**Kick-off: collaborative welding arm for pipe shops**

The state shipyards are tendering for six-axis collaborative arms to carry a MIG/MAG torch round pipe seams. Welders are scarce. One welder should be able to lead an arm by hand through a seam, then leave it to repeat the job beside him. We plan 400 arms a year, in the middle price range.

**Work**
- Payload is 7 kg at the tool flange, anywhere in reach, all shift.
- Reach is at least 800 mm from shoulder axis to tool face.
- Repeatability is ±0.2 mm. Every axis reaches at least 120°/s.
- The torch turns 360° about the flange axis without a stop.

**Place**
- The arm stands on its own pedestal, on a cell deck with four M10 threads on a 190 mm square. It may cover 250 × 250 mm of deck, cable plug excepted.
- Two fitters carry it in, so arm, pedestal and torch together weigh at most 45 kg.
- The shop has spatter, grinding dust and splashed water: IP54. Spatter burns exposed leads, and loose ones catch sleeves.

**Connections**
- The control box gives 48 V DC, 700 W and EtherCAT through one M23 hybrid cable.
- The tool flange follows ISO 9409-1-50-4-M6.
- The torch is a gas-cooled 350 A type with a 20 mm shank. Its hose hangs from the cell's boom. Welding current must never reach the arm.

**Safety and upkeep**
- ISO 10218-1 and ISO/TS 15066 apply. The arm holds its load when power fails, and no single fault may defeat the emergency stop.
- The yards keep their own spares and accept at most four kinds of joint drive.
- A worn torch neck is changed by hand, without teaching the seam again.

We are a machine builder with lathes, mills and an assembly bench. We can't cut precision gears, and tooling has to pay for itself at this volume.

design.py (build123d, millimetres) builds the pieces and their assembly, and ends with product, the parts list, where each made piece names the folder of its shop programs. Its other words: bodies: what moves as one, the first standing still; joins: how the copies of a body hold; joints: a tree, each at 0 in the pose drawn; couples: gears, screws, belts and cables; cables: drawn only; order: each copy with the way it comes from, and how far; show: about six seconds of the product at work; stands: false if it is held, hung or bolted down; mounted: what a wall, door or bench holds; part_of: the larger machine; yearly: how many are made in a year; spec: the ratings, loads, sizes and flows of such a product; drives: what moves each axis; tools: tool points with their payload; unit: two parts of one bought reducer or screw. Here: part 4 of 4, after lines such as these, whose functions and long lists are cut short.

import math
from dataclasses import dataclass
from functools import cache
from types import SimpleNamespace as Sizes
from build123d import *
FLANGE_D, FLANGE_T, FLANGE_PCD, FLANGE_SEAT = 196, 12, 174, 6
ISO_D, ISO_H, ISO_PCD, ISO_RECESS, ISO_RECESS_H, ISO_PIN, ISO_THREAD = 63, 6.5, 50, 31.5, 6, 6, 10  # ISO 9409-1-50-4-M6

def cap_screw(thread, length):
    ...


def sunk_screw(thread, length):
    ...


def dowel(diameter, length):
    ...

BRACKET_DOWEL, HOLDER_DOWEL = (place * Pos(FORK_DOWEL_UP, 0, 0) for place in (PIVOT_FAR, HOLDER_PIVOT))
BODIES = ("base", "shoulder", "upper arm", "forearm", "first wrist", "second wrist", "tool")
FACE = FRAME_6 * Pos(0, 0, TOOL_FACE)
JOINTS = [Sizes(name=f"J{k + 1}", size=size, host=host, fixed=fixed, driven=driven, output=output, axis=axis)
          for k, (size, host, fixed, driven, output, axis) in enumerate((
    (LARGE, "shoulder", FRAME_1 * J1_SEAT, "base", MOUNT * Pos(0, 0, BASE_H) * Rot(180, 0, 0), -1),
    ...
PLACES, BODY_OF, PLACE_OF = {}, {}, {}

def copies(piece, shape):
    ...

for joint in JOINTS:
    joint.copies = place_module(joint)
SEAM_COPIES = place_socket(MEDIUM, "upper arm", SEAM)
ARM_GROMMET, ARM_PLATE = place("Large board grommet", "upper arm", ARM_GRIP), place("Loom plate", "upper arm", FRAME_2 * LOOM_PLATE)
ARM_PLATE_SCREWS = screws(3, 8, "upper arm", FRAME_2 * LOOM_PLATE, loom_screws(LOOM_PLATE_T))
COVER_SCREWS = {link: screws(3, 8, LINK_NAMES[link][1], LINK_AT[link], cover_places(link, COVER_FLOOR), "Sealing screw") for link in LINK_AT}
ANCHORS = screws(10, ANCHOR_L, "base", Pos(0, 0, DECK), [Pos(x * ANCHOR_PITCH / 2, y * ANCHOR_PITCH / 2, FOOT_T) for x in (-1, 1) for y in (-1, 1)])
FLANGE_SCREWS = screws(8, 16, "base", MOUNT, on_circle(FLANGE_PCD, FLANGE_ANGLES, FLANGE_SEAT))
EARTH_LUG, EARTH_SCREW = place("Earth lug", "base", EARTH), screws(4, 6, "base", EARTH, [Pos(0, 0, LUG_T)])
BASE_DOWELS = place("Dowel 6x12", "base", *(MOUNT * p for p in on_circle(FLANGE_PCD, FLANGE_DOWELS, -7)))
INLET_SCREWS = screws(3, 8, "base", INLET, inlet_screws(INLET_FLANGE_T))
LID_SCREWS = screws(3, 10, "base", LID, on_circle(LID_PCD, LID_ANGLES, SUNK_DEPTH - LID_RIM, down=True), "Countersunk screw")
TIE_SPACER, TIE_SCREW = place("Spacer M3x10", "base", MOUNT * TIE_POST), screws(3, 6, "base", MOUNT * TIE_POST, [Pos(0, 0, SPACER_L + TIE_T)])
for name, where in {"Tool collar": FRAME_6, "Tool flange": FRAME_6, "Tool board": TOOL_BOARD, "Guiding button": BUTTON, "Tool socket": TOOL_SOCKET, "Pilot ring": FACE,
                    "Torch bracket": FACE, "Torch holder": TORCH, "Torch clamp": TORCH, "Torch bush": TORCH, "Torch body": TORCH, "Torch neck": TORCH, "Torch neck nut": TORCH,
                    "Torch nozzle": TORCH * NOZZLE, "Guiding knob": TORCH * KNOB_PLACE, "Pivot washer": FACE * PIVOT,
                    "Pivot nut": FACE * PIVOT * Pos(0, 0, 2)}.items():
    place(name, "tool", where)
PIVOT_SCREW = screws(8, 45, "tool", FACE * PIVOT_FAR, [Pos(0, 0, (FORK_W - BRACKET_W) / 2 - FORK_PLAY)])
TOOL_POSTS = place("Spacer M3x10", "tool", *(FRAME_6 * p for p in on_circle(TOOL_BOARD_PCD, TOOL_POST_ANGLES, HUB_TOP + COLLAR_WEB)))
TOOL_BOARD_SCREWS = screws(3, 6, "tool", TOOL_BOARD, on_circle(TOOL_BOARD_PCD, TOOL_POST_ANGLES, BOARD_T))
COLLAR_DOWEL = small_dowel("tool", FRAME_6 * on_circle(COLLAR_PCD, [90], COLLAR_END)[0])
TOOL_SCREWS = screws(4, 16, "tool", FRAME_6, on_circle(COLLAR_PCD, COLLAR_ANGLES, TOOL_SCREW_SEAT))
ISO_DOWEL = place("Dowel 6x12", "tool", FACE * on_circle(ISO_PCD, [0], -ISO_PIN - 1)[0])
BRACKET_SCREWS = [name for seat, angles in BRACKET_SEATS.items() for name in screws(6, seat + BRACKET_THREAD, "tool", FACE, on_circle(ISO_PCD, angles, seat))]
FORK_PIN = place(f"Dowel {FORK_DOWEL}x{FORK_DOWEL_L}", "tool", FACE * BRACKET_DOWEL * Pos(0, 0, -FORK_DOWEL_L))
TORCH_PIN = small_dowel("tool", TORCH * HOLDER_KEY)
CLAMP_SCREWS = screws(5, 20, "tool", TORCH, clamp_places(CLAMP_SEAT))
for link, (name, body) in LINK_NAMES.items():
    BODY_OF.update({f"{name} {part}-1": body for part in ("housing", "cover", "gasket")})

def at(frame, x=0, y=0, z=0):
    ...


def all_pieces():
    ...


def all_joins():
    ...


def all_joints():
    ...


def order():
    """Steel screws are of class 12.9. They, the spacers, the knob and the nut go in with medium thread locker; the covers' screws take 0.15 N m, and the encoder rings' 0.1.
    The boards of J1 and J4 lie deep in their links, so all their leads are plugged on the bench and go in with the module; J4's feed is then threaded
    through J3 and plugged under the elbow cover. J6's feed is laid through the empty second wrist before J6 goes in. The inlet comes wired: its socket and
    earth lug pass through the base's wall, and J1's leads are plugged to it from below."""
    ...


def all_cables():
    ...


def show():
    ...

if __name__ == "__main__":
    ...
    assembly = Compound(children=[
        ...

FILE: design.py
        *copies("Countersunk screw M4x16", sunk_screw(4, 16)),  # Countersunk screw M4x16
        *copies("Countersunk screw M5x16", sunk_screw(5, 16)),  # Countersunk screw M5x16
        *copies("Countersunk screw M6x16", sunk_screw(6, 16)),  # Countersunk screw M6x16
        *copies("Sealing screw M3x8", cap_screw(3, 8)),  # Sealing screw M3x8
        *copies("Screw M10x25", cap_screw(10, 25)),  # Screw M10x25
        *copies("Screw M8x16", cap_screw(8, 16)),  # Screw M8x16
        *copies("Screw M4x6", cap_screw(4, 6)),  # Screw M4x6
        *copies("Dowel 6x12", dowel(6, 12)),  # Dowel 6x12
        *copies("Dowel 4x30", dowel(4, 30)),  # Dowel 4x30
        *copies("Screw M8x45", cap_screw(8, 45)),  # Screw M8x45
        *copies("Screw M5x20", cap_screw(5, 20)),  # Screw M5x20
    ])


product = {
    "name": "Six-axis collaborative welding arm",
    "yearly": 400,
    "pieces": all_pieces(),
    "bodies": {body: [name for name, its in BODY_OF.items() if its == body] for body in (*BODIES, *(f"{j.name} rotor" for j in JOINTS))},
    "joins": all_joins(),
    "joints": all_joints(),
    "couples": [{"follows": f"{j.name} rotor", "drive": j.name, "ratio": j.size.ratio, "between": j.copies["wave generator"] + j.copies["circular spline"], "unit": True} for j in JOINTS],
    # At full reach with 7 kg, J2 to J4 work over rated; the controller lowers the lasting load with reach, to 4.5 kg at full stretch
    # Peak is the motor's at J1 and J2, whose gears bear 459 N m; J3 to J6 are held to their gears' repeated peaks. The brakes slip below these: at 387, 109 and 61 N m
    "drives": [{"joint": j.name, "by": j.copies["stator"] + j.copies["rotor"], "rated": j.size.rated, "peak": j.size.peak, "speed": j.size.speed, "brake": True} for j in JOINTS],
    "tools": [{"on": "Tool flange-1", "at": at(FACE), "payload_kg": 7}],
    # Rails: all three come from the 48 V, 700 W supply of the control box, through control cable, Plug, Inlet and the connector in the base, and share the red pair's return
    #   Motor rail, 15 A steady and 30 A peak: through the two contactors of the stop button and a 30 A electronic fuse; a shunt in the box takes braking energy above 54 V
    #       Red pair, 2 x 2.5 mm2 with XT60 plugs to J1 and J2; behind the 15 A fuse on J2's board, XT30 plugs with 2 x 2.5 mm2 to J3 and 2 x 1.5 mm2 on to J6
    #       A bridge draws its phase current times its share of full speed; the controller plans moves within the supply's power
    #   Brake rail, 0.8 A, which is stop channel A: through one contact of the stop button's safety relay and a 2 A fuse; one core of the yellow lead, 0.34 mm2
    #       It alone feeds the brake coils and enables the gate drivers, and no motor can feed it; a ground pin parts it from the logic rail in each socket
    #   Logic rail, 0.9 A: stays on through a stop, so the encoders are still read; 2 A fuse; the other core of the yellow lead, which from J6 to the tool board has its own return
    #   Stop channel B, 24 V, 14 mA: an isolated loop from the box, both of whose poles the safety relay opens; a pair of its own in the jacket of the green lead, where no 48 V runs
    #       On each drive board it lights an optocoupler, which alone frees the three half bridges and closes a second transistor in the brake's return
    #   Either channel drops all brakes and takes the torque off without firmware. Each processor reads both and can drive neither; if they disagree for 50 ms, it trips the relay
    #       Before each start the box opens one channel, then the other, and all six drives must report it dead, so a short between cores is found at once
    #       With the contactors open, a hold-to-run key on the box feeds both, so that the pendant can free one brake at a time
    #   Earth: control cable, Plug, Inlet, then the green and yellow lead, 2.5 mm2, to its own screw in the Base
    #   3.3 V, 0.5 A (processor, EtherCAT, encoders): a converter on the logic rail of each drive board; the gate driver makes its own 11 V
    #   24 V, 1 A (tool socket) and 3.3 V, 0.2 A: converters on the logic rail of the tool board
    #   Welding current, 350 A, with wire and gas: the welder, through the black hose to the torch; the torch's own insulation and the Torch bush keep it off the arm
    # Loads and inputs
    #   Motors J1 and J2, 11 A and 30 A peak: bridge of the Large drive board, orange lead 3 x 1.5 mm2
    #   Motor J3, 4.5 A and 14 A peak, and J4 to J6, 2.5 A and 8 A peak: bridge of the Small drive board, orange lead 3 x 0.75 and 3 x 0.5 mm2
    #   Brakes, 48 V, 0.125 A: two low-side transistors in series on each drive board, the processor's and channel B's; blue lead
    #   Encoders, motor and output side: BiSS-C input of each drive board; grey lead
    #   Guiding button: input of the tool board; Tool socket: its 24 V, two outputs and two inputs; grey leads
    #   EtherCAT: two pairs of the green lead, from the Inlet through the transformer on J1's board, then through each drive board to the tool board
    "cables": all_cables(),
    "order": order(),
    "show": show(),
    "stands": False,
    "part_of": "pipe welding cell, whose deck takes the four anchor screws",
    "mounted": ["Pedestal foot-1", *ANCHORS],
    # The arm weighs 28 kg; pedestal (8 kg) and torch with its bracket (1.6 kg) are estimates
    "spec": {"grams": 37600, "volts": 48, "watts": 700, "ip": 54,
             "mates": [["Tool flange-1", f"PCD {ISO_PCD}"], ["Base-1", f"PCD {FLANGE_PCD}"]],
             "loads": [{"on": "Tool flange-1", "newtons": 70, "way": [0, 0, -1], "at": at(FACE)}]},
}
